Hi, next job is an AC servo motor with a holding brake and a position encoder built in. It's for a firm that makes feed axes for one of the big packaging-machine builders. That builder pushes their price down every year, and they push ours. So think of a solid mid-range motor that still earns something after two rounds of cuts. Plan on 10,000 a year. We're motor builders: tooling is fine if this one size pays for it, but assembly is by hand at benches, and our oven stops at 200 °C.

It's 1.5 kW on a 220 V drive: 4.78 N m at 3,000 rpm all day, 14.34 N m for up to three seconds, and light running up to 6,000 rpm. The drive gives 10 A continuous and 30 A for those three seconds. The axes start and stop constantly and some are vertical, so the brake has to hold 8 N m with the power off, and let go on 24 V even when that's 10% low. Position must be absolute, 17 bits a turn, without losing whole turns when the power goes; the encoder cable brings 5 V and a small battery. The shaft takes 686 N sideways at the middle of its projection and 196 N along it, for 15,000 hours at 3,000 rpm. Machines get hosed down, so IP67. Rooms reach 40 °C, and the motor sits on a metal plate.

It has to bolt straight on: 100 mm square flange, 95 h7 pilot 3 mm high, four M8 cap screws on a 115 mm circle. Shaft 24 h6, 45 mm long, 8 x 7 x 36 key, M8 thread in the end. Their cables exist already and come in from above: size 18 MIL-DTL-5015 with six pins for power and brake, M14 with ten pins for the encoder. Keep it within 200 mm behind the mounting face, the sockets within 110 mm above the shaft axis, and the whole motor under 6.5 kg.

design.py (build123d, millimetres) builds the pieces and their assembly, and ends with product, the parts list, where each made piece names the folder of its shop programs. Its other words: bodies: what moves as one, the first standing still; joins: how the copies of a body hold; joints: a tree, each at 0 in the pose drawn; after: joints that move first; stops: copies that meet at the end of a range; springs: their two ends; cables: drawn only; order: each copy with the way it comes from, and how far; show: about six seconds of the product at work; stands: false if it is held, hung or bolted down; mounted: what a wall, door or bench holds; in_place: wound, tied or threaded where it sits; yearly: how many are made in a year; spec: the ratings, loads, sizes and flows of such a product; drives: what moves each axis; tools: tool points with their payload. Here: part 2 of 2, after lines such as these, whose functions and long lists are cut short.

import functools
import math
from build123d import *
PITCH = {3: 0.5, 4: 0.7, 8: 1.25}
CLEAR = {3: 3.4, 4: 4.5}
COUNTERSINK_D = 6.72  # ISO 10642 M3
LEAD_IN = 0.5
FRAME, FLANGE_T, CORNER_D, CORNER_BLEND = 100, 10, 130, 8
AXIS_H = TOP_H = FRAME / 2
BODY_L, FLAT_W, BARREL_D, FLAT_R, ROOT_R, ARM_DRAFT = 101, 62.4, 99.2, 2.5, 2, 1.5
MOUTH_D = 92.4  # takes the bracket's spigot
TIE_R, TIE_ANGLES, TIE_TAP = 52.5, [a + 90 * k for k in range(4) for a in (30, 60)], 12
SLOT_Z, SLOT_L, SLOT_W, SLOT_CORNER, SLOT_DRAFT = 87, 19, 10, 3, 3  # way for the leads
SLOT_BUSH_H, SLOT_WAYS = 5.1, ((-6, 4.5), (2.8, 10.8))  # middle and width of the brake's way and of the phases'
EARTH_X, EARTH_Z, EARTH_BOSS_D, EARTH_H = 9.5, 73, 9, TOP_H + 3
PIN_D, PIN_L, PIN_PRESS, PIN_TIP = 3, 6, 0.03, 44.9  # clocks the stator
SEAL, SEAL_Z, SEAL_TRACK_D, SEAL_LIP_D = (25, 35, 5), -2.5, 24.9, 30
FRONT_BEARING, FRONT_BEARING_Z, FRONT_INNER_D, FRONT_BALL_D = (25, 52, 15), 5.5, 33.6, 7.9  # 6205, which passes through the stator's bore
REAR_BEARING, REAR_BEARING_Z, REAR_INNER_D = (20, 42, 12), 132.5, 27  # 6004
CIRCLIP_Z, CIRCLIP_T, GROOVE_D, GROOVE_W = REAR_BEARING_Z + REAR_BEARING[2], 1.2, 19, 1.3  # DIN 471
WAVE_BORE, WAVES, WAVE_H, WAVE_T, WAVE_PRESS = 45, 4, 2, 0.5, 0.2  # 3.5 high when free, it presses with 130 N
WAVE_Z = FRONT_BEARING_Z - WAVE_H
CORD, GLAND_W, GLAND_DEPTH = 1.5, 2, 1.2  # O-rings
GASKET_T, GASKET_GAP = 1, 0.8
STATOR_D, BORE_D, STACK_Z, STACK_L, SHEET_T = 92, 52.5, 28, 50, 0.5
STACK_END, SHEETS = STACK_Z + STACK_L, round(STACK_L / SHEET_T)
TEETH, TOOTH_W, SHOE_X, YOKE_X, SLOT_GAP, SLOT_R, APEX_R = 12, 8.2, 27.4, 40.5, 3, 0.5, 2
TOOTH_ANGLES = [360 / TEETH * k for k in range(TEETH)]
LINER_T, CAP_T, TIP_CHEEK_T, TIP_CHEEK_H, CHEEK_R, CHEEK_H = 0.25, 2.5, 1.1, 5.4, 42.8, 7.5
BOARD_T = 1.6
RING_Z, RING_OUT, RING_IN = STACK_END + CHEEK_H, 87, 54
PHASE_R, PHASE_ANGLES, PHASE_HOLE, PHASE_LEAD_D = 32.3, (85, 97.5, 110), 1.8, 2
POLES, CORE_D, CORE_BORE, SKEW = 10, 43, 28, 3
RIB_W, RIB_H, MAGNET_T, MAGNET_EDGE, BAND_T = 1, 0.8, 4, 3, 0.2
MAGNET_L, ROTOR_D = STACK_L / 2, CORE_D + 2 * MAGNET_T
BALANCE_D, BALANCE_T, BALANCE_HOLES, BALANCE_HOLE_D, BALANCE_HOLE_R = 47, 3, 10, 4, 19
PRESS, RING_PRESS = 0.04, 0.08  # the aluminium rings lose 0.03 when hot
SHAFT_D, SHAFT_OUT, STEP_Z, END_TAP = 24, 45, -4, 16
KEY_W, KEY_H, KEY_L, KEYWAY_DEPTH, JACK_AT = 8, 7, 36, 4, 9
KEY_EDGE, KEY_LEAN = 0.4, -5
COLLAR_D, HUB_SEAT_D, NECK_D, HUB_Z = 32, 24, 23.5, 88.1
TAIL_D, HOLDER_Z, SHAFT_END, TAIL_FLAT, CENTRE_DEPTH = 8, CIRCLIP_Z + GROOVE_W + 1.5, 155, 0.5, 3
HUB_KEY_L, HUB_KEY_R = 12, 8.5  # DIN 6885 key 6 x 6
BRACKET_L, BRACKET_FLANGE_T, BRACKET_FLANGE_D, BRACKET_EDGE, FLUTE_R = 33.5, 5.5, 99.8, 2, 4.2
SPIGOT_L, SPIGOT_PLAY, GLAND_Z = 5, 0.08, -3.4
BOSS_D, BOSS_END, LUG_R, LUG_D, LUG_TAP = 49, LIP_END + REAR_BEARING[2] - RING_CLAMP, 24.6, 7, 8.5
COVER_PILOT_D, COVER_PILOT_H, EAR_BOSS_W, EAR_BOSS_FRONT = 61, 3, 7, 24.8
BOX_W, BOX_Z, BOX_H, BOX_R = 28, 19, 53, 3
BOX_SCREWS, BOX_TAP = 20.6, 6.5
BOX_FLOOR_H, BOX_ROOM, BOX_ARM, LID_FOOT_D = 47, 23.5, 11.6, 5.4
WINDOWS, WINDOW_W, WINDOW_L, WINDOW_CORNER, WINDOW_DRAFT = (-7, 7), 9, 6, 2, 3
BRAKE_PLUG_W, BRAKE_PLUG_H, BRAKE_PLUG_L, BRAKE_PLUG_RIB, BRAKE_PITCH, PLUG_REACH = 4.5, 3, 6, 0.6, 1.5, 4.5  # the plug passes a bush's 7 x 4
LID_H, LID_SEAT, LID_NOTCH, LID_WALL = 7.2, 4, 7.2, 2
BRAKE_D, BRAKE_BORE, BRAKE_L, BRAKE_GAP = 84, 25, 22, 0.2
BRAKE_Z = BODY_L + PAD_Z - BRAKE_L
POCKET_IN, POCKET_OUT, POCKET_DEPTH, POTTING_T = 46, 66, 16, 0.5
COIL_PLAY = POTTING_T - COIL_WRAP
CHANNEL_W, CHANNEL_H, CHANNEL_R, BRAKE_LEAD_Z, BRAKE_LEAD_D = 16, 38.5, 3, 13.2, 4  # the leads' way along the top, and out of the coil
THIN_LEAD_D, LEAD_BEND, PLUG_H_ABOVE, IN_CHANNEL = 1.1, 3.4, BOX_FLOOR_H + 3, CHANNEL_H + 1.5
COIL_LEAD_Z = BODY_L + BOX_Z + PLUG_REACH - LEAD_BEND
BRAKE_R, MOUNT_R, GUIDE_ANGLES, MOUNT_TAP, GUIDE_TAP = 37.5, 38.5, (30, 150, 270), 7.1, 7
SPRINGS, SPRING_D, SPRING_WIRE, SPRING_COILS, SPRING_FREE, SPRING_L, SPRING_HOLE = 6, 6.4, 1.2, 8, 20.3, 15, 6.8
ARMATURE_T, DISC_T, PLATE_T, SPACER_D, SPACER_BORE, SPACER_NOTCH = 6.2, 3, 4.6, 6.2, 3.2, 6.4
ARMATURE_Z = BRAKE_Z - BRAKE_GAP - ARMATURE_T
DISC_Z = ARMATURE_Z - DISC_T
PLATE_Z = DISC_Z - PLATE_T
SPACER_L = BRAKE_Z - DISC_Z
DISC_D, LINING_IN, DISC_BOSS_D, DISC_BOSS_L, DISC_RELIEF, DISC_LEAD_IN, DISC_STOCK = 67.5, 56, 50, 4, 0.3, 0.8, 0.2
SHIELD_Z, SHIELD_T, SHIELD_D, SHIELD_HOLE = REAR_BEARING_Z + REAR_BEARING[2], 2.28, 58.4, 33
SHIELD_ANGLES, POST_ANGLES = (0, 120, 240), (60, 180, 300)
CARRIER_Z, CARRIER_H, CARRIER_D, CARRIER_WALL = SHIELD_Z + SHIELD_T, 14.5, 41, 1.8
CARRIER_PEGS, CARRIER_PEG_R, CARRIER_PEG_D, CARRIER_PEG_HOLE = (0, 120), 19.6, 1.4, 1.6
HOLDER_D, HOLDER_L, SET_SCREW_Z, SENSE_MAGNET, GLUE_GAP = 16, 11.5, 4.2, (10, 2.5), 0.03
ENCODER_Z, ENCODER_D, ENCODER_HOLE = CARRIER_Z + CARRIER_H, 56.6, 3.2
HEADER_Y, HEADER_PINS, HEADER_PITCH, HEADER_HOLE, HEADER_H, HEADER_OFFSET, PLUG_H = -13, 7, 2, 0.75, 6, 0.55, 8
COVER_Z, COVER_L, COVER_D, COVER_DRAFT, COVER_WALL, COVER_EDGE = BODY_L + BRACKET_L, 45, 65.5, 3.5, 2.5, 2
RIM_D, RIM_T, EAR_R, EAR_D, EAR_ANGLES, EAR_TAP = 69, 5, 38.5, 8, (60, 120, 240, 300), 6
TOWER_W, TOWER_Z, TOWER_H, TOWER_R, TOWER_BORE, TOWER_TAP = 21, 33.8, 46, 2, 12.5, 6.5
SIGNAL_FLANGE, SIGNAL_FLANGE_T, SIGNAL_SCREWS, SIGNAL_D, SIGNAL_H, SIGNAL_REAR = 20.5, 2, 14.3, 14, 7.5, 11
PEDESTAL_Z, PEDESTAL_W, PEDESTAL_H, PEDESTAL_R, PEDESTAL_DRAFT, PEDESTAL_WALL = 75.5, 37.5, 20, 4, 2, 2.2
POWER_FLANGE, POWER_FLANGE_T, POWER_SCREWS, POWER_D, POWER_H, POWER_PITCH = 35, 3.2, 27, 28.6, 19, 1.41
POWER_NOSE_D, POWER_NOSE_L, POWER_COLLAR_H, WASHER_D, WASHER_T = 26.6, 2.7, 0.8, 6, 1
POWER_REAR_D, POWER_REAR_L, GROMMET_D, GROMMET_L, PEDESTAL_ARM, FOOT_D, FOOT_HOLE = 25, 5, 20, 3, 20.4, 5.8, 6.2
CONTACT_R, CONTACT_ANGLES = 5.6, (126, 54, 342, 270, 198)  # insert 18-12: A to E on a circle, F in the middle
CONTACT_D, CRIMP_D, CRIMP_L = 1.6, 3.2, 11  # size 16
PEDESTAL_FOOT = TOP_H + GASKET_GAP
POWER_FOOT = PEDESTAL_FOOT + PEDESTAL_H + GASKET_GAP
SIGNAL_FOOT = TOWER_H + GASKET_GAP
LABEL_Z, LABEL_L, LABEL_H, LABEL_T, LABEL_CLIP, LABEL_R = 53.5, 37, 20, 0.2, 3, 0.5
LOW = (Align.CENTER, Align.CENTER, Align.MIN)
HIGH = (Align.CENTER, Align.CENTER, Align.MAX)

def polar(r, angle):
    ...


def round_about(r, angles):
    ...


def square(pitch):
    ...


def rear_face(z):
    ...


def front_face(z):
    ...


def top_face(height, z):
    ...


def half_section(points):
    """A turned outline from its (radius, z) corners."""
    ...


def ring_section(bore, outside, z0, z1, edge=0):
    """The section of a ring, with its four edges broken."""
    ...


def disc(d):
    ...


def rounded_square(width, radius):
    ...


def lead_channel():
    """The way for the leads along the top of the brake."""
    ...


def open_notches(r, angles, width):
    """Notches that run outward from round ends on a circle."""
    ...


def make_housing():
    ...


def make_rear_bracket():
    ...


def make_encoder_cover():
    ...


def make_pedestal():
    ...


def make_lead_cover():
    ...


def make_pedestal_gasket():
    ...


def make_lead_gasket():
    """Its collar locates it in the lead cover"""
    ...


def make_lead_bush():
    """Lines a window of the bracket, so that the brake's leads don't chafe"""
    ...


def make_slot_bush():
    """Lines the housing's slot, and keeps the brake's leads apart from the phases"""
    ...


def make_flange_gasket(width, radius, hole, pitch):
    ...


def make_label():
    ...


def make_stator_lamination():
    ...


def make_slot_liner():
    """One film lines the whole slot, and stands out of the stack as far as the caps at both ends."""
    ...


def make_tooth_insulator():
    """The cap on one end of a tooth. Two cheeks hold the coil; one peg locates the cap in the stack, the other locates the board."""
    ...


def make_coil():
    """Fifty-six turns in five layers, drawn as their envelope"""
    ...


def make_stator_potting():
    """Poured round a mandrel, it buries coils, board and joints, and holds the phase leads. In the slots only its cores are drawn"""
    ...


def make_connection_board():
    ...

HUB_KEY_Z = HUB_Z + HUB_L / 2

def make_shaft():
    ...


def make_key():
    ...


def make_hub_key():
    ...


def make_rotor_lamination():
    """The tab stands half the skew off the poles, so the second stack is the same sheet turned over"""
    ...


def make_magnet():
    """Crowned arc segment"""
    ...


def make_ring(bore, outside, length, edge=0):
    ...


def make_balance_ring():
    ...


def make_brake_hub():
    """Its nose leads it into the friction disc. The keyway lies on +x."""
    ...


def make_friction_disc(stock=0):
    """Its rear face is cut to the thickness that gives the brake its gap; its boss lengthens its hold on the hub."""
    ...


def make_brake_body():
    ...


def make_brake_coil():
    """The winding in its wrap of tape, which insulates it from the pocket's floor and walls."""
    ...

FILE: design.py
def make_potting():
    """It also fills the leads' hole up to their bend, and holds them clear of the steel."""
    top, depth = IN_CHANNEL - LEAD_BEND, IN_CHANNEL - LEAD_BEND - POCKET_OUT / 2 + 1
    with BuildPart() as resin:
        revolve(ring_section(POCKET_IN, POCKET_OUT, POTTING_T, POCKET_DEPTH), Axis.Z)
        extrude(top_face(top, BRAKE_LEAD_Z) * disc(BRAKE_LEAD_D), -depth)
        with BuildSketch(top_face(top, COIL_LEAD_Z - BRAKE_Z)):
            SlotCenterToCenter(BRAKE_PITCH, THIN_LEAD_D + 0.1)
        extrude(amount=-depth, mode=Mode.SUBTRACT)
        add(make_brake_coil(), mode=Mode.SUBTRACT)
    return resin.part


def brake_ring(bore):
    with BuildSketch() as outline:
        Circle(BRAKE_D / 2)
        Circle(bore / 2, mode=Mode.SUBTRACT)
        add(lead_channel(), mode=Mode.SUBTRACT)
    return outline.sketch


def make_armature():
    with BuildPart() as armature:
        extrude(brake_ring(BRAKE_BORE), ARMATURE_T)
        extrude(open_notches(BRAKE_R, GUIDE_ANGLES, SPACER_NOTCH), ARMATURE_T, mode=Mode.SUBTRACT)
    return armature.part


def make_brake_plate():
    with BuildPart() as plate:
        extrude(brake_ring(LINING_IN), PLATE_T)
        with Locations(*round_about(BRAKE_R, GUIDE_ANGLES)), Locations(front_face(0)):
            CounterSinkHole(CLEAR[3] / 2, COUNTERSINK_D / 2, PLATE_T, 90)
    return plate.part


def make_brake_spacer():
    with BuildPart() as spacer:
        revolve(ring_section(SPACER_BORE, SPACER_D, 0, SPACER_L), Axis.Z)
        chamfer(spacer.edges().filter_by(GeomType.CIRCLE).group_by(SortBy.RADIUS)[-1], 0.2)
    return spacer.part


def make_brake_spring():
    return make_ring(SPRING_D - 2 * SPRING_WIRE, SPRING_D, SPRING_L)


# ---------------------------------------------------------------- encoder

def make_shield():
    """Clamps the rear bearing's outer ring, and screens the encoder from the brake's field."""
    with BuildPart() as shield:
        with BuildSketch():
            Circle(SHIELD_D / 2)
            Circle(SHIELD_HOLE / 2, mode=Mode.SUBTRACT)
            with Locations(*round_about(LUG_R, SHIELD_ANGLES + POST_ANGLES)):
                Circle(CLEAR[3] / 2, mode=Mode.SUBTRACT)
        extrude(amount=SHIELD_T)
    return shield.part


def make_encoder_carrier():
    """A cup that centres in the shield, keeps dust from the sensor and carries the board on three posts."""
    outside, spigot = CARRIER_D / 2, SHIELD_HOLE / 2 - 0.1
    with BuildPart() as carrier:
        revolve(half_section([(spigot - 1.5, -1.2), (spigot, -1.2), (spigot, 0), (outside + 0.2, 0), (outside, CARRIER_H), (outside - CARRIER_WALL, CARRIER_H),
                              (outside - CARRIER_WALL - 0.2, CARRIER_WALL + 0.8), (outside - CARRIER_WALL - 1, CARRIER_WALL), (spigot - 1.5, CARRIER_WALL), (spigot - 1.6, 0)]), Axis.Z)
        with BuildSketch() as posts:
            with PolarLocations(LUG_R, len(POST_ANGLES), POST_ANGLES[0]):
                Circle(LUG_D / 2)
                Rectangle(LUG_R - outside + 1, 2, align=(Align.MAX, Align.CENTER))
        extrude(amount=CARRIER_H, taper=0.8)
        with Locations(*round_about(LUG_R, POST_ANGLES)):
            Cone(CLEAR[3] / 2 - 0.1, CLEAR[3] / 2 + 0.05, CARRIER_H, align=LOW, mode=Mode.SUBTRACT)
        with Locations(rear_face(CARRIER_H)), Locations(*round_about(CARRIER_PEG_R, CARRIER_PEGS)):
            Cylinder(CARRIER_PEG_D / 2, BOARD_T, align=LOW)
    return carrier.part


def make_magnet_holder():
    with BuildPart() as holder:
        Cylinder(HOLDER_D / 2, HOLDER_L, align=LOW)
        chamfer(holder.edges().filter_by(GeomType.CIRCLE), LEAD_IN)
        with Locations(rear_face(HOLDER_L)):
            Hole(SENSE_MAGNET[0] / 2 + GLUE_GAP, SENSE_MAGNET[1])
        with Locations(front_face(0)):
            CounterSinkHole(TAIL_D / 2, TAIL_D / 2 + LEAD_IN, HOLDER_L, 90)
        with Locations(top_face(HOLDER_D / 2, SET_SCREW_Z)):
            Hole(3 / 2, HOLDER_D / 2)
    return holder.part


HEADER_PADS = [(HEADER_PITCH * (k - (HEADER_PINS - 1) / 2), HEADER_Y) for k in range(HEADER_PINS)]


def make_encoder_board():
    with BuildPart() as board:
        with BuildSketch():
            Circle(ENCODER_D / 2)
            with Locations(*round_about(LUG_R, POST_ANGLES)):
                Circle(ENCODER_HOLE / 2, mode=Mode.SUBTRACT)
            with Locations(*round_about(CARRIER_PEG_R, CARRIER_PEGS)):
                Circle(CARRIER_PEG_HOLE / 2, mode=Mode.SUBTRACT)
            with Locations(*HEADER_PADS):
                Circle(HEADER_HOLE / 2, mode=Mode.SUBTRACT)
        extrude(amount=BOARD_T)
    return board.part


# ---------------------------------------------------------------- bought parts

def ball_row(size, ball):
    """The section that a bearing's balls sweep."""
    with BuildSketch(Plane.XZ) as section:
        with Locations(((size[0] + size[1]) / 4, size[2] / 2)):
            Circle(ball / 2)
    return section.sketch


def make_bearing_inner(size, shoulder, ball=0):
    with BuildPart() as ring:
        revolve(ring_section(size[0], shoulder, 0, size[2], 0.4), Axis.Z)
        if ball:
            revolve(ball_row(size, ball + 0.1), Axis.Z, mode=Mode.SUBTRACT)
    return ring.part


def make_bearing_outer(size, shoulder, ball=0):
    """The outer ring, drawn as one with the balls and both seals"""
    outside, width, lip = size[1] / 2, size[2], shoulder / 2 + 0.05
    land = outside - (shoulder - size[0]) / 2 + 0.5
    with BuildPart() as ring:
        revolve(half_section([(lip, 0.3), (land, 0.3), (land, 0), (outside - 0.5, 0), (outside, 0.5), (outside, width - 0.5), (outside - 0.5, width),
                              (land, width), (land, width - 0.3), (lip, width - 0.3)]), Axis.Z)
        if ball:
            revolve(ball_row(size, ball), Axis.Z)
    return ring.part


def make_circlip():
    with BuildPart() as clip:
        with BuildSketch():
            with Locations((0, -0.55)):
                Circle(GROOVE_D / 2 + 2.05)
            eyes = round_about(GROOVE_D / 2 + 2, (76, 104))
            with Locations(*eyes):
                Circle(2.1)
                Circle(1, mode=Mode.SUBTRACT)
            Circle(GROOVE_D / 2, mode=Mode.SUBTRACT)
            Rectangle(2, GROOVE_D, align=(Align.CENTER, Align.MIN), mode=Mode.SUBTRACT)
        extrude(amount=CIRCLIP_T)
    return clip.part


def make_wave_washer():
    rise = (WAVE_H + WAVE_PRESS - WAVE_T) / 2
    rims = [Edge.make_spline([(*polar(d / 2, a), rise * (1 + math.cos(math.radians(WAVES * a)))) for a in range(0, 360, 9)], periodic=True) for d in (WAVE_BORE, FRONT_BEARING[1] - 0.6)]
    with BuildPart() as washer:
        add(Solid.extrude(Face.make_surface_from_curves(*rims), (0, 0, WAVE_T)))
    return washer.part


def make_stator_pin():
    with BuildPart() as pin:
        Cylinder(PIN_D / 2, PIN_L, align=LOW)
        chamfer(pin.edges().filter_by(GeomType.CIRCLE), 0.3)
    return pin.part


def make_shaft_seal():
    shaft, outside, width = SEAL[0] / 2, SEAL[1] / 2, SEAL[2]
    with BuildPart() as seal:
        revolve(half_section([(shaft, 0.3), (shaft + 1.8, 0.3), (shaft + 2, 0.7), (shaft + 2.4, 0.7), (shaft + 2.6, 0), (outside - 0.4, 0), (outside, 0.4), (outside, width),
                              (outside - 1.3, width), (outside - 1.3, 1.8), (shaft + 2, 1.8), (shaft + 2, width - 0.6), (shaft + 0.5, width - 0.6), (shaft - 0.2, width - 1.5), (shaft + 0.8, 1.3)]), Axis.Z)
    return seal.part


def make_o_ring(bore):
    with BuildPart() as ring:
        Torus((bore + CORD) / 2, CORD / 2)
    return ring.part


def thread_crests(d, pitch, z0, z1):
    """A coupling thread's outline, drawn as rings"""
    root = d / 2 - 0.55 * pitch
    return [(r, z0 + pitch * (k + f)) for k in range(int((z1 - z0) / pitch)) for r, f in ((root, 0.05), (d / 2, 0.42), (d / 2, 0.58), (root, 0.95))]


CONTACT_SPOTS = [*round_about(CONTACT_R, CONTACT_ANGLES), (0, 0)]


def make_power_receptacle():
    """Shell, insert and wire grommet, drawn as one; the contacts lie buried in the insert"""
    face, rim, bore, nose, back = POWER_FLANGE_T, POWER_FLANGE_T + POWER_H, 12, POWER_NOSE_D / 2, -POWER_REAR_L - GROMMET_L
    collar = face + POWER_COLLAR_H
    with BuildPart() as shell:
        extrude(rounded_square(POWER_FLANGE, 4), POWER_FLANGE_T)
        revolve(half_section([(0, back), (GROMMET_D / 2, back), (GROMMET_D / 2, -POWER_REAR_L), (POWER_REAR_D / 2, -POWER_REAR_L), (POWER_REAR_D / 2, face),
                              (POWER_D / 2, face), (POWER_D / 2, collar), (nose, collar), *thread_crests(POWER_D, POWER_PITCH, collar + POWER_PITCH, rim - POWER_NOSE_L + 0.1),
                              (nose, rim - LEAD_IN), (nose - LEAD_IN, rim), (bore, rim), (bore, face + 4), (0, face + 4)]), Axis.Z)
        with Locations((0, -bore, face + 4)):  # the key
            Box(2.4, 2.4, POWER_H - 6, align=LOW)
        with Locations(*square(POWER_SCREWS)):
            Hole(3.2 / 2)
        with Locations(*CONTACT_SPOTS), Locations(front_face(back)):
            CounterBoreHole(CONTACT_D / 2, CRIMP_D / 2, GROMMET_L + CRIMP_L)
    return shell.part


def make_power_contact():
    with BuildPart() as pin:
        with Locations((0, 0, -POWER_REAR_L)):
            Cylinder(CONTACT_D / 2, POWER_REAR_L + POWER_FLANGE_T + POWER_H - 2.5, align=LOW)
            fillet(pin.edges().sort_by(Axis.Z)[-1], 0.6)
            Cylinder((CRIMP_D + PRESS) / 2, CRIMP_L, align=LOW)
    return pin.part


SIGNAL_PINS = {n + 1: p for n, p in enumerate([(2.2 * (k - (count - 1) / 2), y) for y, count in ((2.2, 3), (0, 4), (-2.2, 3)) for k in range(count)])}


def make_encoder_receptacle():
    face, rim, bore = SIGNAL_FLANGE_T, SIGNAL_FLANGE_T + SIGNAL_H, 5.5
    with BuildPart() as shell:
        extrude(rounded_square(SIGNAL_FLANGE, 3), SIGNAL_FLANGE_T)
        revolve(half_section([(0, -6), (SIGNAL_REAR / 2, -6), (SIGNAL_REAR / 2, face), (SIGNAL_D / 2 - 0.3, face), *thread_crests(SIGNAL_D, 0.9, face + 0.8, rim - 0.3),
                              (bore + 0.8, rim), (bore, rim), (bore, face + 1), (0, face + 1)]), Axis.Z)
        with Locations(*square(SIGNAL_SCREWS)):
            Hole(3.2 / 2)
        with Locations(rear_face(-8.5)), Locations(*SIGNAL_PINS.values()):
            Cylinder(0.5, 8.5 + rim - 2, align=LOW)
    return shell.part


def make_header():
    with BuildPart() as header:
        with Locations((0, HEADER_OFFSET, 0)):
            Box(15.9, 4.5, HEADER_H, align=LOW)
        with Locations((0, HEADER_OFFSET, 1.5)):
            Box(14.7, 3.5, HEADER_H, align=LOW, mode=Mode.SUBTRACT)
            Box(6, 3, HEADER_H, align=(Align.CENTER, Align.MAX, Align.MIN), mode=Mode.SUBTRACT)
        with GridLocations(HEADER_PITCH, 0, HEADER_PINS, 1):
            Box(0.5, 0.5, 3.2, align=HIGH)
    return header.part


def make_encoder_plug():
    with BuildPart() as plug:
        with Locations((0, HEADER_OFFSET, 1.5)):
            Box(14.7, 3.5 + PRESS, HEADER_H - 1.5, align=LOW)
            Box(5.8, 2.25, HEADER_H - 1.5, align=(Align.CENTER, Align.MAX, Align.MIN))
        with Locations((0, HEADER_OFFSET, HEADER_H)):
            Box(15.8, 4.5, PLUG_H - HEADER_H, align=LOW)
    return plug.part


def make_brake_plug(press=PRESS):
    with BuildPart() as plug:
        with Locations((0, PLUG_REACH - BRAKE_PLUG_L / 2, 1.5)):
            Box(BRAKE_PLUG_W + press, BRAKE_PLUG_L, BRAKE_PLUG_H, align=LOW)
            Box(BRAKE_PITCH, BRAKE_PLUG_L, BRAKE_PLUG_H + BRAKE_PLUG_RIB, align=LOW)
    return plug.part


def make_brake_socket():
    with BuildPart() as socket:
        with Locations((0, -1, 0)):
            Box(BRAKE_PLUG_W + 2, 2 * (PLUG_REACH - 1), BRAKE_PLUG_H + 3, align=LOW)
        add(make_brake_plug(0), mode=Mode.SUBTRACT)
    return socket.part


LUG_RISE, LUG_REACH, BARREL_L = 60, 5.5, 4.5


def make_earth_lug():
    with BuildPart() as lug:
        with BuildSketch():
            Circle(4)
            Rectangle(LUG_REACH + 1, 3, align=(Align.MAX, Align.CENTER))
            Circle(4.3 / 2, mode=Mode.SUBTRACT)
        extrude(amount=0.8)
        with Locations(Pos(-LUG_REACH - 0.4, 0, 1) * Rot(Y=LUG_RISE - 90)):
            Cylinder(1.7, BARREL_L, align=LOW)
    return lug.part


def make_pan_screw(d, length):
    head, height = {3: (5.6, 2.4), 4: (8, 3.1)}[d]
    with BuildPart() as screw:
        Cylinder(head / 2, height, align=LOW)
        fillet(screw.edges().sort_by(Axis.Z)[-1], height / 2)
        Cylinder(d / 2, length, align=HIGH)
        with Locations((0, 0, height)):
            for angle in (0, 90):
                Box(d, d / 4, height / 2, rotation=(0, 0, angle), align=HIGH, mode=Mode.SUBTRACT)
    return screw.part


def make_sealing_screw(length):
    """A pan head screw M3 on its captive sealing washer."""
    with BuildPart() as screw:
        with Locations((0, 0, WASHER_T)):
            add(make_pan_screw(3, length))
        Cylinder(WASHER_D / 2, WASHER_T, align=LOW)
    return screw.part


def make_socket_screw(d, length):
    with BuildPart() as screw:
        Cylinder(7 / 2, d, align=LOW)
        chamfer(screw.edges().sort_by(Axis.Z)[-1], 0.35)
        Cylinder(d / 2, length, align=HIGH)
        with BuildSketch(rear_face(d)):
            RegularPolygon(3 / 2, 6, major_radius=False)
        extrude(amount=-2.2, mode=Mode.SUBTRACT)
    return screw.part


def make_button_screw(length):
    with BuildPart() as screw:
        with BuildSketch(Plane.XZ):
            with BuildLine():
                Polyline((1.8, 2.2), (0, 2.2), (0, -length), (2, -length), (2, 0), (3.8, 0), (3.8, 0.4))
                RadiusArc((3.8, 0.4), (1.8, 2.2), -4.4)
            make_face()
        revolve(axis=Axis.Z)
        with BuildSketch(rear_face(2.2)):
            RegularPolygon(2.5 / 2, 6, major_radius=False)
        extrude(amount=-1.4, mode=Mode.SUBTRACT)
    return screw.part


def make_countersunk_screw(length):
    with BuildPart() as screw:
        revolve(half_section([(0, 0), (3.36, 0), (1.5, -1.86), (1.5, -length), (0, -length)]), Axis.Z)
        with BuildSketch():
            RegularPolygon(1, 6, major_radius=False)
        extrude(amount=-1.3, mode=Mode.SUBTRACT)
    return screw.part


def make_set_screw():
    with BuildPart() as screw:
        Cylinder(3 / 2, 4, align=HIGH)
        with BuildSketch():
            RegularPolygon(0.75, 6, major_radius=False)
        extrude(amount=-1.5, mode=Mode.SUBTRACT)
    return screw.part


def make_sense_magnet():
    with BuildPart() as magnet:
        Cylinder(SENSE_MAGNET[0] / 2, SENSE_MAGNET[1], align=LOW)
        chamfer(magnet.edges().filter_by(GeomType.CIRCLE), 0.2)
    return magnet.part


# ---------------------------------------------------------------- places

AXIS = Plane(origin=(0, 0, AXIS_H), x_dir=(-1, 0, 0), z_dir=(0, 1, 0)).location
OVER = Rot(X=180)


def on_axis(z, angle=0, r=0):
    return AXIS * Rot(Z=angle) * Pos(r, 0, z)


def on_shaft(z, angle=0):
    return on_axis(z, KEY_LEAN + angle)


def on_top(z, height, spot=(0, 0)):
    return Pos(spot[0], z + spot[1], AXIS_H + height)


def point(x, z, height):
    return [x, z, AXIS_H + height]


GASKET_SINK = (GASKET_T - GASKET_GAP) / 2
LID_Z, LID_FOOT, SIGNAL_Z = BODY_L + BOX_Z, BOX_H + GASKET_GAP, COVER_Z + TOWER_Z
ROW = SHEETS // 2
EARTH_SEAT = on_top(EARTH_Z, EARTH_H, (EARTH_X, 0))
LUG_AIM = math.degrees(math.atan2(EARTH_Z - PEDESTAL_Z - CONTACT_SPOTS[3][1], EARTH_X))  # the lug points at contact D
MAGNET_PLACES = [(STACK_Z + row * MAGNET_L, side * SKEW / 2 + 360 / POLES * (k + 0.5)) for row, side in enumerate((1, -1)) for k in range(POLES)]

if __name__ == "__main__":
    stator_sheet, rotor_sheet, insulator, coil, magnet = make_stator_lamination(), make_rotor_lamination(), make_tooth_insulator(), make_coil(), make_magnet()
    balance_ring, spring, spacer, contact, bush = make_balance_ring(), make_brake_spring(), make_brake_spacer(), make_power_contact(), make_lead_bush()
    m3x8, m3x10, m3x25 = (make_pan_screw(3, length) for length in (8, 10, 25))
    liner, sealing_screw = make_slot_liner(), make_sealing_screw(30)
    tie_screw, mount_screw, plate_screw = make_button_screw(16), make_socket_screw(4, 10), make_countersunk_screw(20)
    assembly = Compound(children=[
        on_axis(0) * make_housing(),  # Housing-1
        on_axis(BODY_L) * make_rear_bracket(),  # Rear bracket-1
        on_axis(COVER_Z) * make_encoder_cover(),  # Encoder cover-1
        on_top(PEDESTAL_Z, PEDESTAL_FOOT) * make_pedestal(),  # Pedestal-1
        on_top(LID_Z, LID_FOOT) * make_lead_cover(),  # Lead cover-1
        Pos(FRAME / 2, LABEL_Z, AXIS_H) * Plane.YZ.location * make_label(),  # Label-1
        *[on_axis(BODY_L + BRACKET_FLANGE_T, a, TIE_R) * tie_screw for a in TIE_ANGLES],  # Bracket screw
        *[on_axis(COVER_Z + RIM_T, a, EAR_R) * m3x10 for a in EAR_ANGLES],  # Cover screw
        *[on_top(LID_Z, LID_FOOT + LID_SEAT, p) * m3x10 for p in square(BOX_SCREWS)],  # Lead cover screw
        on_axis(SEAL_Z) * make_shaft_seal(),  # Shaft seal-1
        on_axis(BODY_L + GLAND_Z + GLAND_W / 2) * make_o_ring(MOUTH_D - 2 * GLAND_DEPTH),  # Bracket O-ring-1
        on_axis(COVER_Z + GLAND_DEPTH / 2) * make_o_ring(COVER_PILOT_D),  # Cover O-ring-1
        on_top(PEDESTAL_Z, TOP_H - GASKET_SINK) * make_pedestal_gasket(),  # Pedestal gasket-1
        on_top(LID_Z, BOX_H - GASKET_SINK) * make_lead_gasket(),  # Lead gasket-1
        on_axis(FRONT_BEARING_Z) * make_bearing_outer(FRONT_BEARING, FRONT_INNER_D, FRONT_BALL_D),  # Front bearing outer-1
        on_shaft(FRONT_BEARING_Z) * make_bearing_inner(FRONT_BEARING, FRONT_INNER_D, FRONT_BALL_D),  # Front bearing inner-1
        on_axis(REAR_BEARING_Z) * make_bearing_outer(REAR_BEARING, REAR_INNER_D),  # Rear bearing outer-1
        on_shaft(REAR_BEARING_Z) * make_bearing_inner(REAR_BEARING, REAR_INNER_D),  # Rear bearing inner-1
        on_shaft(CIRCLIP_Z) * make_circlip(),  # Retaining ring-1
        on_axis(WAVE_Z - WAVE_PRESS / 2) * make_wave_washer(),  # Wave washer-1
        *[on_axis(STACK_Z + k * SHEET_T) * stator_sheet for k in range(SHEETS)],  # Stator lamination
        *[on_axis(STACK_Z - CAP_T, a) * liner for a in TOOTH_ANGLES],  # Slot liner
        *[on_axis(STACK_Z, a) * OVER * insulator for a in TOOTH_ANGLES],  # Tooth insulator
        *[on_axis(STACK_END, a) * insulator for a in TOOTH_ANGLES],  # Tooth insulator
        *[on_axis(STACK_Z + STACK_L / 2, a) * coil for a in TOOTH_ANGLES],  # Coil
        on_axis(RING_Z) * make_connection_board(),  # Connection board-1
        on_axis(0) * make_stator_potting(),  # Stator potting-1
        on_top(PEDESTAL_Z, PIN_TIP) * make_stator_pin(),  # Stator pin-1
        on_top(SLOT_Z, TOP_H) * OVER * make_slot_bush(),  # Slot bush-1
        on_shaft(0) * make_shaft(),  # Shaft-1
        on_shaft(-SHAFT_OUT) * Plane(origin=(0, SHAFT_D / 2 - KEYWAY_DEPTH, 0), x_dir=(0, 0, 1), z_dir=(0, 1, 0)).location * make_key(),  # Key-1
        *[on_shaft(STACK_Z + k * SHEET_T) * rotor_sheet for k in range(ROW)],  # Rotor lamination
        *[on_shaft(STACK_Z + (k + 1) * SHEET_T) * Rot(Y=180) * rotor_sheet for k in range(ROW, SHEETS)],  # Rotor lamination
        *[on_shaft(z, a) * magnet for z, a in MAGNET_PLACES],  # Rotor magnet
        on_shaft(STACK_Z) * make_ring(ROTOR_D, ROTOR_D + 2 * BAND_T, STACK_L),  # Rotor band-1
        *[on_shaft(z) * balance_ring for z in (STACK_Z - BALANCE_T, STACK_END)],  # Balance ring
        on_shaft(HUB_Z, 90) * make_brake_hub(),  # Brake hub-1
        on_shaft(0) * top_face(HUB_KEY_R, HUB_KEY_Z).location * Rot(Z=90) * make_hub_key(),  # Hub key-1
        on_shaft(DISC_Z) * make_friction_disc(),  # Friction disc-1
        on_axis(BRAKE_Z) * make_brake_body(),  # Brake body-1
        on_axis(BRAKE_Z) * make_brake_coil(),  # Brake coil-1
        on_axis(BRAKE_Z) * make_potting(),  # Brake potting-1
        on_axis(ARMATURE_Z) * make_armature(),  # Armature-1
        on_axis(PLATE_Z) * make_brake_plate(),  # Brake plate-1
        *[on_axis(DISC_Z, a, BRAKE_R) * spacer for a in GUIDE_ANGLES],  # Brake spacer
        *[on_axis(BRAKE_Z - BRAKE_GAP, 360 / SPRINGS * k, BRAKE_R) * spring for k in range(SPRINGS)],  # Brake spring
        *[on_axis(PLATE_Z, a, BRAKE_R) * OVER * plate_screw for a in GUIDE_ANGLES],  # Plate screw
        *[on_axis(COVER_Z, a, MOUNT_R) * mount_screw for a in GUIDE_ANGLES],  # Brake screw
        *[on_top(LID_Z + z, BOX_FLOOR_H) * OVER * bush for z in WINDOWS],  # Lead bush
        on_top(LID_Z, BOX_FLOOR_H) * make_brake_socket(),  # Brake socket-1
        on_top(LID_Z, BOX_FLOOR_H) * make_brake_plug(),  # Brake plug-1
        on_axis(SHIELD_Z) * make_shield(),  # Shield-1
        *[on_axis(CARRIER_Z, a, LUG_R) * m3x8 for a in SHIELD_ANGLES],  # Shield screw
        on_shaft(HOLDER_Z) * make_magnet_holder(),  # Magnet holder-1
        on_shaft(0) * top_face(TAIL_D / 2 - TAIL_FLAT + 4, HOLDER_Z + SET_SCREW_Z).location * make_set_screw(),  # Set screw-1
        on_shaft(HOLDER_Z + HOLDER_L - SENSE_MAGNET[1]) * make_sense_magnet(),  # Encoder magnet-1
        on_axis(CARRIER_Z) * make_encoder_carrier(),  # Encoder carrier-1
        on_axis(ENCODER_Z) * make_encoder_board(),  # Encoder board-1
        *[on_axis(ENCODER_Z + BOARD_T, a, LUG_R) * m3x25 for a in POST_ANGLES],  # Board screw
        on_axis(ENCODER_Z + BOARD_T) * Pos(0, HEADER_Y) * make_header(),  # Encoder header-1
        on_axis(ENCODER_Z + BOARD_T) * Pos(0, HEADER_Y) * make_encoder_plug(),  # Encoder plug-1
        on_top(SIGNAL_Z, TOWER_H - GASKET_SINK) * make_flange_gasket(SIGNAL_FLANGE, 3, SIGNAL_REAR + 0.4, SIGNAL_SCREWS),  # Encoder gasket-1
        on_top(SIGNAL_Z, SIGNAL_FOOT) * make_encoder_receptacle(),  # Encoder receptacle-1
        *[on_top(SIGNAL_Z, SIGNAL_FOOT + SIGNAL_FLANGE_T, p) * m3x8 for p in square(SIGNAL_SCREWS)],  # Receptacle screw
        on_top(PEDESTAL_Z, PEDESTAL_FOOT + PEDESTAL_H - GASKET_SINK) * make_flange_gasket(POWER_FLANGE, 4, POWER_REAR_D + 0.6, POWER_SCREWS),  # Power gasket-1
        on_top(PEDESTAL_Z, POWER_FOOT) * make_power_receptacle(),  # Power receptacle-1
        *[on_top(PEDESTAL_Z, POWER_FOOT, p) * contact for p in CONTACT_SPOTS],  # Power contact
        *[on_top(PEDESTAL_Z, POWER_FOOT + POWER_FLANGE_T, p) * sealing_screw for p in square(POWER_SCREWS)],  # Pedestal screw
        EARTH_SEAT * Rot(Z=LUG_AIM) * make_earth_lug(),  # Earth lug-1
        EARTH_SEAT * Pos(Z=0.8) * make_pan_screw(4, 6),  # Earth screw-1
    ])


def copies(name, last, first=1):
    return [f"{name}-{k}" for k in range(first, last + 1)]


def made(name, material, finish, **more):
    return {name: {"folder": name.lower().replace(" ", "_"), "material": material, "finish": finish, **more}}


def bought(name, what, finish, **more):
    return {name: {"bought": what, "finish": finish, **more}}


def shank(d, length):
    return [{"male": True, "d": d, "pitch": PITCH[d], "from": [0, 0, 0], "to": [0, 0, -length]}]


def put(names, way, travel):
    return {"put": [names] if isinstance(names, str) else names, "from": way, "travel": travel}

def lead(d, colour, *through):
    return {"d": d, "finish": f"{colour} plastic", "through": [["frame", place, way] for place, way in through]}


REAR, FRONT, UP, DOWN = [0, 1, 0], [0, -1, 0], [0, 0, 1], [0, 0, -1]
KEY_SIDE = [math.sin(math.radians(KEY_LEAN)), 0, math.cos(math.radians(KEY_LEAN))]
BLACK, DARK_STEEL = "#26272c paint", "blackened steel"
STATOR_SHEETS, ROTOR_SHEETS = copies("Stator lamination", SHEETS), copies("Rotor lamination", SHEETS)
MAGNETS, COILS, INSULATORS = copies("Rotor magnet", 2 * POLES), copies("Coil", TEETH), copies("Tooth insulator", 2 * TEETH)
LINERS, CONTACTS = copies("Slot liner", TEETH), copies("Power contact", len(CONTACT_SPOTS))
CRIMPS = [[(point(x, PEDESTAL_Z + y, POWER_FOOT - POWER_REAR_L - drop), DOWN) for drop in (0, GROMMET_L)] for x, y in CONTACT_SPOTS]
RING_BACK, PHASE_BEND = RING_Z + BOARD_T, 3 * PHASE_LEAD_D
(BRAKE_WAY, _), (PHASE_WAY, PHASE_WAY_W) = SLOT_WAYS
PHASE_LEADS = [lead(PHASE_LEAD_D, colour, *crimp, (point(slot, SLOT_Z - 0.8, TOP_H), [0, (SLOT_Z - crimp[0][0][1]) / 20, -1]), (point(slot, SLOT_Z + 2.2, TOP_H - SLOT_BUSH_H), [0, 1, -1]),
                    (point((slot - 2 * x) / 3, RING_BACK + PHASE_BEND, y + PHASE_BEND), [-0.08 * (slot + x), 0, -1]), (point(-x, RING_BACK, y), FRONT))
               for crimp, colour, slot, (x, y) in zip(CRIMPS, ("red", "white", "black"), [PHASE_WAY + k * PHASE_WAY_W / 3 for k in (-1, 0, 1)], round_about(PHASE_R, PHASE_ANGLES))]
LUG_RUN, LUG_LIFT = polar(1, LUG_RISE)
LUG_MOUTH = polar(LUG_REACH + 0.4 + BARREL_L * LUG_RUN, LUG_AIM)
EARTH_LEAD = lead(PHASE_LEAD_D, "#7fb41e", *CRIMPS[3], (point(EARTH_X - LUG_MOUTH[0], EARTH_Z - LUG_MOUTH[1], EARTH_H + 1 + BARREL_L * LUG_LIFT), [*polar(LUG_RUN, LUG_AIM), -LUG_LIFT]))
PAIR = (-BRAKE_PITCH / 2, BRAKE_PITCH / 2)
BRAKE_LEADS = [lead(THIN_LEAD_D, "yellow", *crimp, (point(BRAKE_WAY + x, SLOT_Z, TOP_H), [0, 0.5, -1]), (point(BRAKE_WAY + x, SLOT_Z + 2.5, IN_CHANNEL + LEAD_BEND), [0, 0.2, -1]),
                    (point(BRAKE_WAY + x, PLATE_Z, IN_CHANNEL), REAR), (point(x, LID_Z - PLUG_REACH - 2 * LEAD_BEND, IN_CHANNEL), REAR),
                    *[(point(x, LID_Z - PLUG_REACH - LEAD_BEND, height), UP) for height in (IN_CHANNEL + LEAD_BEND, PLUG_H_ABOVE - LEAD_BEND)],
                    (point(x, LID_Z - PLUG_REACH, PLUG_H_ABOVE), REAR)) for crimp, x in zip(CRIMPS[4:], PAIR)]
COIL_LEADS = [lead(THIN_LEAD_D, "blue", *[(point(x, COIL_LEAD_Z, height), UP) for height in (POCKET_OUT / 2 - COIL_PLAY, IN_CHANNEL - LEAD_BEND)],
                   (point(x, LID_Z + PLUG_REACH, IN_CHANNEL), REAR),
                   *[(point(x, LID_Z + PLUG_REACH + LEAD_BEND, height), UP) for height in (IN_CHANNEL + LEAD_BEND, PLUG_H_ABOVE - LEAD_BEND)],
                   (point(x, LID_Z + PLUG_REACH, PLUG_H_ABOVE), FRONT)) for x in PAIR]
SIGNALS = {4: "red", 1: "green", 5: "brown", 9: "black", 2: "white", 6: "orange", 10: "grey"}  # receptacle's contacts, in the order of the plug's ways
PLUG_BACK = ENCODER_Z + BOARD_T + PLUG_H
LOOP_Z, LOOP_SIDE, LOOP_FOOT = PLUG_BACK + 4, 18.5, -23  # a loop that lets the cover come off far enough to reach the plug
ENCODER_LEADS = [lead(0.9, colour, *[(point(SIGNAL_PINS[pin][0], SIGNAL_Z + SIGNAL_PINS[pin][1], height), DOWN) for height in (SIGNAL_FOOT - 8.5, 28)],
                      (point(LOOP_SIDE + x / 2, LOOP_Z, 0), DOWN), (point(5 - x, LOOP_Z, LOOP_FOOT - x / 2), [-1, 0, 0]),
                      (point(-x, LOOP_Z, y - 3.5), UP), (point(-x, PLUG_BACK, y), FRONT))
                 for (pin, colour), (x, y) in zip(SIGNALS.items(), reversed(HEADER_PADS))]

product = {
    "name": "AC servo motor 1.5 kW with holding brake",
    "yearly": 10000,
    "pieces": {
        **made("Housing", "aluminium A356-T6", BLACK),  # the flange's face is left bright
        **made("Rear bracket", "aluminium A380", BLACK),
        **made("Encoder cover", "aluminium A380", BLACK),
        **made("Pedestal", "aluminium A380", BLACK),
        **made("Lead cover", "aluminium A380", BLACK),
        **made("Label", "PET", "#3d424a plastic"),
        **made("Pedestal gasket", "rubber FKM", "black rubber"),
        **made("Lead gasket", "rubber FKM", "black rubber"),
        **made("Lead bush", "rubber FKM", "black rubber"),
        **made("Slot bush", "rubber FKM", "black rubber"),
        **made("Stator lamination", "electrical steel M400-50A", "steel"),
        **made("Tooth insulator", "PBT-GF30 V0", "#e6dfc8 plastic"),
        **made("Connection board", "FR4", "green plastic"),
        **made("Shaft", "steel C45", "steel"),
        **made("Rotor lamination", "electrical steel M400-50A", "steel"),
        **made("Balance ring", "aluminium 6061-T6", "aluminium"),
        **made("Brake hub", "steel C45", "steel"),
        **made("Friction disc", "bakelite", "#5a4632 plastic"),
        **made("Brake body", "mild steel S235", "zinc steel"),
        **made("Armature", "mild steel S235", "steel"),
        **made("Brake plate", "mild steel S235", "steel"),
        **made("Brake spacer", "free-cutting steel 11SMnPb30", "steel"),
        **made("Brake spring", "spring steel", "steel"),
        **made("Shield", "structural steel S355", "zinc steel"),
        **made("Magnet holder", "brass C360", "brass"),
        **made("Encoder carrier", "PBT-GF30", "black plastic"),
        **made("Encoder board", "FR4", "green plastic"),
        **bought("Coil", "enamelled copper wire 0.8 mm, grade 2, class F, 56 turns", "copper", material="copper", grams=35),
        **bought("Slot liner", "slot insulation, polyester film DMD 0.25, class F, creased", "#efe9d6 plastic", material="PET", grams=0.7),
        **bought("Stator potting", "heat-conducting epoxy potting resin, class F", "#3a3430 plastic", material="epoxy", grams=90),
        **bought("Stator pin", "ISO2338 3x6", "steel"),
        **bought("Rotor magnet", "NdFeB arc magnet N42SH, 14.5 x 4 x 25, nickel-plated", "nickel", material="NdFeB", grams=9.3),
        **bought("Rotor band", "glass-fibre banding tape in epoxy", "#c9b77a plastic", material="glass fibre", grams=3),
        **bought("Brake coil", "enamelled copper wire 0.335 mm, class F, 950 turns, wrapped in insulating tape: brake coil 24 V 17.6 W", "copper", material="copper", grams=131),
        **bought("Brake potting", "epoxy potting resin", "black plastic", material="epoxy", grams=6),
        # Both bearings run at over 100 C: they are sealed on both sides with FKM, and filled with polyurea grease for 160 C.
        **{name: entry for ring, grams in (("outer", 90), ("inner", 38)) for name, entry in bought(f"Front bearing {ring}", "ball bearing 6205-2RS, 25 x 52 x 15, FKM lips, polyurea grease", "steel", grams=grams).items()},
        **bought("Rear bearing outer", "BEARING 6004", "steel"),  # ordered as 6004-2RS, FKM lips, polyurea grease
        **bought("Rear bearing inner", "BEARING 6004", "steel"),
        **bought("Retaining ring", "retaining ring DIN 471 20 x 1.2 (circlip)", DARK_STEEL, material="spring steel", flexible=True, grams=1.3),
        **bought("Wave washer", "wave spring washer 45 x 51.4 x 0.5, 3.5 high, for bearing 6205", DARK_STEEL, material="spring steel", flexible=True, grams=1.9),
        **bought("Shaft seal", "radial shaft seal 25 x 35 x 5, FKM, with dust lip", "black rubber", material="rubber FKM", grams=4),
        **bought("Bracket O-ring", "ORING 90x1.5", "black rubber", material="rubber FKM"),
        **bought("Cover O-ring", "ORING 61x1.5", "black rubber", material="rubber FKM"),
        **bought("Power gasket", "receptacle gasket for shell 18, cut from FKM sheet", "black rubber", material="rubber FKM", grams=1.2),
        **bought("Encoder gasket", "gasket of the encoder receptacle", "black rubber", material="rubber FKM", grams=0.5),
        **bought("Power receptacle", "box receptacle MIL-DTL-5015, insert 18-12, 6 crimp ways with wire grommet, 500 V 13 A, IP67 connector", "#17171a paint", grams=28),
        **bought("Power contact", "crimp pin contact size 16, 13 A terminal; four with a barrel for 1.5 mm2, two with a barrel for 0.2 mm2", "silver", material="brass", grams=0.8),
        **bought("Encoder receptacle", "circular flange receptacle, M14 coupling thread, 10 ways, IP67 connector", "#17171a paint", grams=9),
        **bought("Encoder header", "wire-to-board header, pitch 2, 7-way keyed connector, 125 C", "white plastic", material="PPS-GF40", grams=0.4),
        **bought("Encoder plug", "wire-to-board plug, pitch 2, 7-way keyed connector, 125 C", "white plastic", material="PPS-GF40", grams=0.4),
        **bought("Brake socket", "2-way keyed wire-to-wire connector, pitch 1.5, socket, 2 A, 125 C", "white plastic", material="PPS-GF40", grams=0.3),
        **bought("Brake plug", "2-way keyed wire-to-wire connector, pitch 1.5, plug, 2 A, 125 C", "white plastic", material="PPS-GF40", grams=0.1),
        **bought("Earth lug", "ring terminal M4 for 1.5 mm2, angled", "tin", material="copper", grams=0.7),
        **bought("Encoder magnet", "MAGNET 10x2.5", "nickel"),  # grade SH, magnetised across its diameter
        **bought("Key", "parallel key DIN 6885 AB 8 x 7 x 36, h9, with an M3 jacking hole", "steel", material="steel C45", grams=15),
        **bought("Hub key", "parallel key DIN 6885 A 6 x 6 x 12", "steel", material="steel C45", grams=3),
        **bought("Bracket screw", "ISO7380 M4x16", DARK_STEEL),
        # The brake's screws pass through the rear wall, so they seal at their heads; the ring in the head's groove is left undrawn
        **bought("Brake screw", "self-sealing socket cap screw M4 x 10, FKM O-ring under the head", DARK_STEEL, material="steel", grams=2, threads=shank(4, 10)),
        **bought("Plate screw", "ISO10642 M3x20", DARK_STEEL),
        **bought("Cover screw", "ISO7045 M3x10", DARK_STEEL),
        **bought("Lead cover screw", "ISO7045 M3x10", DARK_STEEL),
        **bought("Receptacle screw", "ISO7045 M3x8", DARK_STEEL),
        **bought("Pedestal screw", "pan head screw M3 x 30 with a captive FKM sealing washer", DARK_STEEL, material="steel", grams=1.8, threads=shank(3, 30 - WASHER_T)),
        **bought("Shield screw", "ISO7045 M3x8", DARK_STEEL),
        **bought("Board screw", "ISO7045 M3x25", "stainless steel"),
        **bought("Set screw", "ISO4026 M3x4", "stainless steel"),
        **bought("Earth screw", "pan head screw M4 x 6 with locking serrations under the head", "zinc steel", material="steel", grams=1.4, threads=shank(4, 6)),
    },
    "bodies": {
        "frame": ["Housing-1"],
        # The friction disc turns with the hub, but is free to slide along it
        "rotor": ["Shaft-1", "Key-1", *ROTOR_SHEETS, *MAGNETS, "Rotor band-1", *copies("Balance ring", 2), "Front bearing inner-1", "Rear bearing inner-1",
                  "Retaining ring-1", "Brake hub-1", "Hub key-1", "Friction disc-1", "Magnet holder-1", "Set screw-1", "Encoder magnet-1"],
        "armature": ["Armature-1"],
    },
    # All screws but the earth screw go in with medium threadlocker, which is not listed
    "joins": [
        *[[a, b, "glue"] for a, b in zip(STATOR_SHEETS, STATOR_SHEETS[1:])],  # bonding varnish, baked in the stacking fixture
        *[[sheet, "Housing-1", "press"] for sheet in STATOR_SHEETS],  # shrunk in: the housing is at 180 C, with nothing in it but the pin
        ["Stator pin-1", "Housing-1", "press"],
        *[[piece, "Stator potting-1", "glue"] for piece in (STATOR_SHEETS[0], STATOR_SHEETS[-1], *LINERS, *INSULATORS, *COILS, "Connection board-1")],
        *[[COILS[k % TEETH], half, "linked"] for k, half in enumerate(INSULATORS)],
        *[[coil, "Connection board-1", "solder"] for coil in COILS],
        *[[sheet, "Shaft-1", "press"] for sheet in ROTOR_SHEETS],
        *[[magnet, f"Balance ring-{1 + k // POLES}", "glue"] for k, magnet in enumerate(MAGNETS)],
        *[["Rotor band-1", magnet, "glue"] for magnet in MAGNETS],
        *[[piece, "Shaft-1", "press"] for piece in (*copies("Balance ring", 2), "Front bearing inner-1", "Rear bearing inner-1", "Brake hub-1", "Hub key-1", "Key-1")],
        ["Encoder magnet-1", "Magnet holder-1", "glue"],
        ["Retaining ring-1", "Shaft-1", "snap"],
        ["Shaft seal-1", "Housing-1", "press"],
        ["Label-1", "Housing-1", "glue"],
        ["Brake coil-1", "Brake potting-1", "glue"],
        ["Brake potting-1", "Brake body-1", "glue"],
        *[[bush, "Rear bracket-1", "press"] for bush in copies("Lead bush", len(WINDOWS))],
        ["Slot bush-1", "Housing-1", "press"],
        ["Brake socket-1", "Rear bracket-1", "glue"],
        ["Brake plug-1", "Brake socket-1", "press"],  # it also has a small latch
        ["Encoder header-1", "Encoder board-1", "solder"],
        ["Encoder plug-1", "Encoder header-1", "press"],
        *[[contact, "Power receptacle-1", "press"] for contact in CONTACTS],
    ],
    "joints": [
        {"name": "shaft", "type": "hinge", "on": "frame", "moves": "rotor", "at": point(0, 0, 0), "axis": FRONT, "after": {"brake": BRAKE_GAP}},
        {"name": "brake", "type": "slide", "on": "frame", "moves": "armature", "at": point(0, ARMATURE_Z, 0), "axis": REAR, "range": [0, BRAKE_GAP]},
    ],
    "stops": [
        {"joint": "brake", "at": 0, "between": ["Armature-1", "Friction disc-1"]},
        {"joint": "brake", "at": BRAKE_GAP, "between": ["Armature-1", "Brake body-1"]},
    ],
    # Six springs of 100 N: two faces at 31 mean radius hold 14.9 N m at the lining's friction of 0.4, and the rated 8 N m down to 0.22.
    # At 120 C and 10% low, with the iron's saturation, the coil pulls 1090 N across the new gap of 0.2 and 740 N across 0.3; it lifts the armature up to 0.34.
    "springs": [{"copy": f"Brake spring-{k + 1}", "from": ["frame", point(-x, BRAKE_Z - BRAKE_GAP + SPRING_L, y)], "to": ["armature", point(-x, BRAKE_Z - BRAKE_GAP, y)]}
                for k, (x, y) in enumerate(round_about(BRAKE_R, range(0, 360, 360 // SPRINGS)))],
    # Two paths of 112 turns a phase, 0.26 ohm, give 38.4 V per 1000 rpm. With hot magnets and the iron's saturation, 8.8 A give 5.0 N m in the gap and 4.8 at the shaft; 27 A give 14.6 and 14.4.
    # At rated load it loses 160 W, 86 of them in the copper: on its mounting plate in a room of 40 C, the frame reaches 105 C and the winding 125 C. The drive guards it by I2t.
    # The speed is the rated 3000 rpm; 6000 needs a weakened field.
    "drives": [{"joint": "shaft", "by": ["Coil-1", "Rotor magnet-1"], "rated": 4.78, "peak": 14.34, "speed": 18000, "brake": True}],
    "tools": [{"on": "Shaft-1", "at": point(0, -SHAFT_OUT / 2, 0), "payload_kg": 70}],
    # Rails, all from the drive's cabinet, which holds their fuses and whose stop button opens the mains contactor and the brake's relay:
    #   three phases, to 220 V, 8.8 A rated, 27 A for 3 s, which warms a contact by 15 K: power contacts A, B, C, leads of 1.5 mm2, connection board, twelve coils in star
    #   earth: power contact D, lead of 1.5 mm2, ring lug on its own screw in the housing
    #   brake, 24 V, 0.73 A, from the relay: power contacts E, F with the small barrel, PTFE leads of 0.2 mm2 for 600 V in a way of their own, keyed plug under the lead cover, brake coil
    #   encoder, 5 V, 0.1 A, and battery, 3.6 V: encoder contacts 4, 9 and 6, 5; RS-485 data on 1, 2; shield on 10; keyed plug on the encoder board
    # The six leads come with their contacts crimped on, and are 20 longer than drawn, so that these click into the lifted receptacle
    # The brake coil's leads are 40 longer than drawn, so that their plug passes the bush while the brake is still outside; the slack lies under the lead cover
    "cables": [*PHASE_LEADS, EARTH_LEAD, *BRAKE_LEADS, *COIL_LEADS, *ENCODER_LEADS],
    # The laminations go in as stacks, one for the stator and two for the rotor, and not sheet by sheet
    "order": [
        {"group": "stator", "steps": [
            {"put": STATOR_SHEETS[:1]},
            *[put(sheet, REAR, 5) for sheet in STATOR_SHEETS[1:]],
            put(LINERS, REAR, 60),
            put(INSULATORS[:TEETH], FRONT, 10),
            put(INSULATORS[TEETH:], REAR, 10),
            {"put": COILS, "in_place": "wound"},
            put("Connection board-1", REAR, 10),
            {"put": ["Stator potting-1"], "in_place": "poured"}]},
        {"group": "rotor", "steps": [
            {"put": ["Shaft-1"]},
            put("Balance ring-1", REAR, 135),
            *[put(sheet, REAR, 135) for sheet in ROTOR_SHEETS[:ROW]],
            put(MAGNETS[:POLES], REAR, 35),
            *[put(sheet, REAR, 110) for sheet in ROTOR_SHEETS[ROW:]],
            put(MAGNETS[POLES:], REAR, 35),
            put("Balance ring-2", REAR, 85),
            {"put": ["Rotor band-1"], "in_place": "wound"},
            put("Hub key-1", KEY_SIDE, 15),
            put("Brake hub-1", REAR, 75),
            put(["Front bearing outer-1", "Front bearing inner-1"], FRONT, 70)]},
        {"group": "brake", "steps": [
            {"put": ["Brake body-1"]},
            put("Brake coil-1", FRONT, 20),
            {"put": ["Brake potting-1"], "in_place": "poured"},
            put(copies("Brake spring", SPRINGS), FRONT, 20),
            put("Armature-1", FRONT, 15),
            put(copies("Brake spacer", 3), FRONT, 15),
            put("Friction disc-1", FRONT, 15),
            put("Brake plate-1", FRONT, 15),
            put(copies("Plate screw", 3), FRONT, 25)]},  # a square mandrel centres the disc until the springs clamp it
        {"group": "bracket", "steps": [
            {"put": ["Rear bracket-1"]},
            put(copies("Lead bush", len(WINDOWS)), UP, 15),
            put("Brake socket-1", UP, 15),  # its two leads with their contacts go down through the front bush, and forward out of the empty bracket
            put("@brake", FRONT, 40),  # the coil's plug goes up through the rear bush first; the channel slides over the socket's leads
            put(copies("Brake screw", 3), REAR, 20),
            {"put": ["Brake plug-1"], "path": [[0, PLUG_REACH, 0], [0, 0, 15]]},
            put("Bracket O-ring-1", FRONT, 15)]},
        {"group": "rear", "steps": [
            {"put": ["@rotor"]},  # it stands in the press, with the shaft's output end on the anvil
            put("@bracket", REAR, 70),  # lowered onto the nest's posts, where the hub is seen to enter the disc
            put(["Rear bearing outer-1", "Rear bearing inner-1"], REAR, 30),  # the sleeve bears on the inner ring, so no force goes through the balls
            put("Retaining ring-1", REAR, 15),
            put("Shield-1", REAR, 20),  # centred by a gauge on the shaft's tail until its screws are tight
            put(copies("Shield screw", 3), REAR, 20)]},  # in turn, to 0.4 N m: the shield lies on the outer ring, clear of the boss
        {"group": "cover", "steps": [
            {"put": ["Encoder cover-1"]},
            put("Encoder gasket-1", UP, 10),
            put("Encoder receptacle-1", UP, 15),
            put(copies("Receptacle screw", 4), UP, 20)]},
        {"group": "receptacle", "steps": [{"put": ["Power receptacle-1"]}, put(CONTACTS, DOWN, 30)]},
        {"put": ["Housing-1"]},
        put("Stator pin-1", UP, 10),
        put("@stator", REAR, 90),
        put("Slot bush-1", UP, 10),  # once the housing is cold; the phase leads go up through it from the open end
        put("Wave washer-1", REAR, 105),
        put("@rear", REAR, 155),  # the shaft runs between centres until bearing and spigot have entered; the brake's leads go up through the slot bush 40 before
        put(copies("Bracket screw", len(TIE_ANGLES)), REAR, 50),
        put("Magnet holder-1", REAR, 20),
        put("Set screw-1", KEY_SIDE, 10),
        put("Encoder magnet-1", REAR, 10),
        put("Encoder carrier-1", REAR, 20),
        {"group": "encoder", "steps": [{"put": ["Encoder board-1"]}, put("Encoder header-1", REAR, 10)]},
        put("@encoder", REAR, 10),
        put(copies("Board screw", 3), REAR, 30),  # to 0.25 N m: they draw on the shield too, and must leave its own screws tight
        put("Encoder plug-1", REAR, 10),
        put("Cover O-ring-1", REAR, 40),
        put("@cover", REAR, 40),
        put(copies("Cover screw", len(EAR_ANGLES)), REAR, 55),
        put("Lead gasket-1", UP, 10),
        put("Lead cover-1", UP, 15),
        put(copies("Lead cover screw", 4), UP, 20),
        put("Earth lug-1", UP, 10),
        put("Earth screw-1", UP, 15),
        put("Pedestal gasket-1", UP, 15),
        put("Pedestal-1", UP, 25),
        put("Power gasket-1", UP, 10),
        put("@receptacle", UP, 15),
        put(copies("Pedestal screw", 4), UP, 55),
        put("Shaft seal-1", FRONT, 50),
        put("Key-1", KEY_SIDE, 15),
        put("Label-1", [1, 0, 0], 10),
    ],
    "show": [
        {"move": {"brake": BRAKE_GAP}, "seconds": 0.5},
        {"move": {"shaft": 90}, "seconds": 0.7},
        {"move": {"shaft": 180}, "seconds": 0.7},
        {"move": {"shaft": 900}, "seconds": 2, "steady": True},
        {"move": {"shaft": 720}, "seconds": 1.2},
        {"move": {"brake": 0}, "seconds": 0.5},
    ],
    "stands": False,
    "mounted": ["Housing-1"],
    "spec": {
        "size": [FRAME, None, None],
        "grams": 5300,
        "mates": [["Housing-1", "PCD 115"], ["Shaft-1", "M8"]],
        "work": [{"drive": "brake", "by": "motor", "out": "brake", "travel": BRAKE_GAP, "rated": 1090}],
        "volts": 220, "watts": 1500, "ip": 67,
        "loads": [{"on": "Shaft-1", "newtons": 686, "way": DOWN, "at": point(0, -SHAFT_OUT / 2, 0)},
                  {"on": "Shaft-1", "newtons": 196, "way": REAR, "at": point(0, -SHAFT_OUT, 0)},
                  {"joint": "shaft", "newton_metres": 14.34}],
    },
}
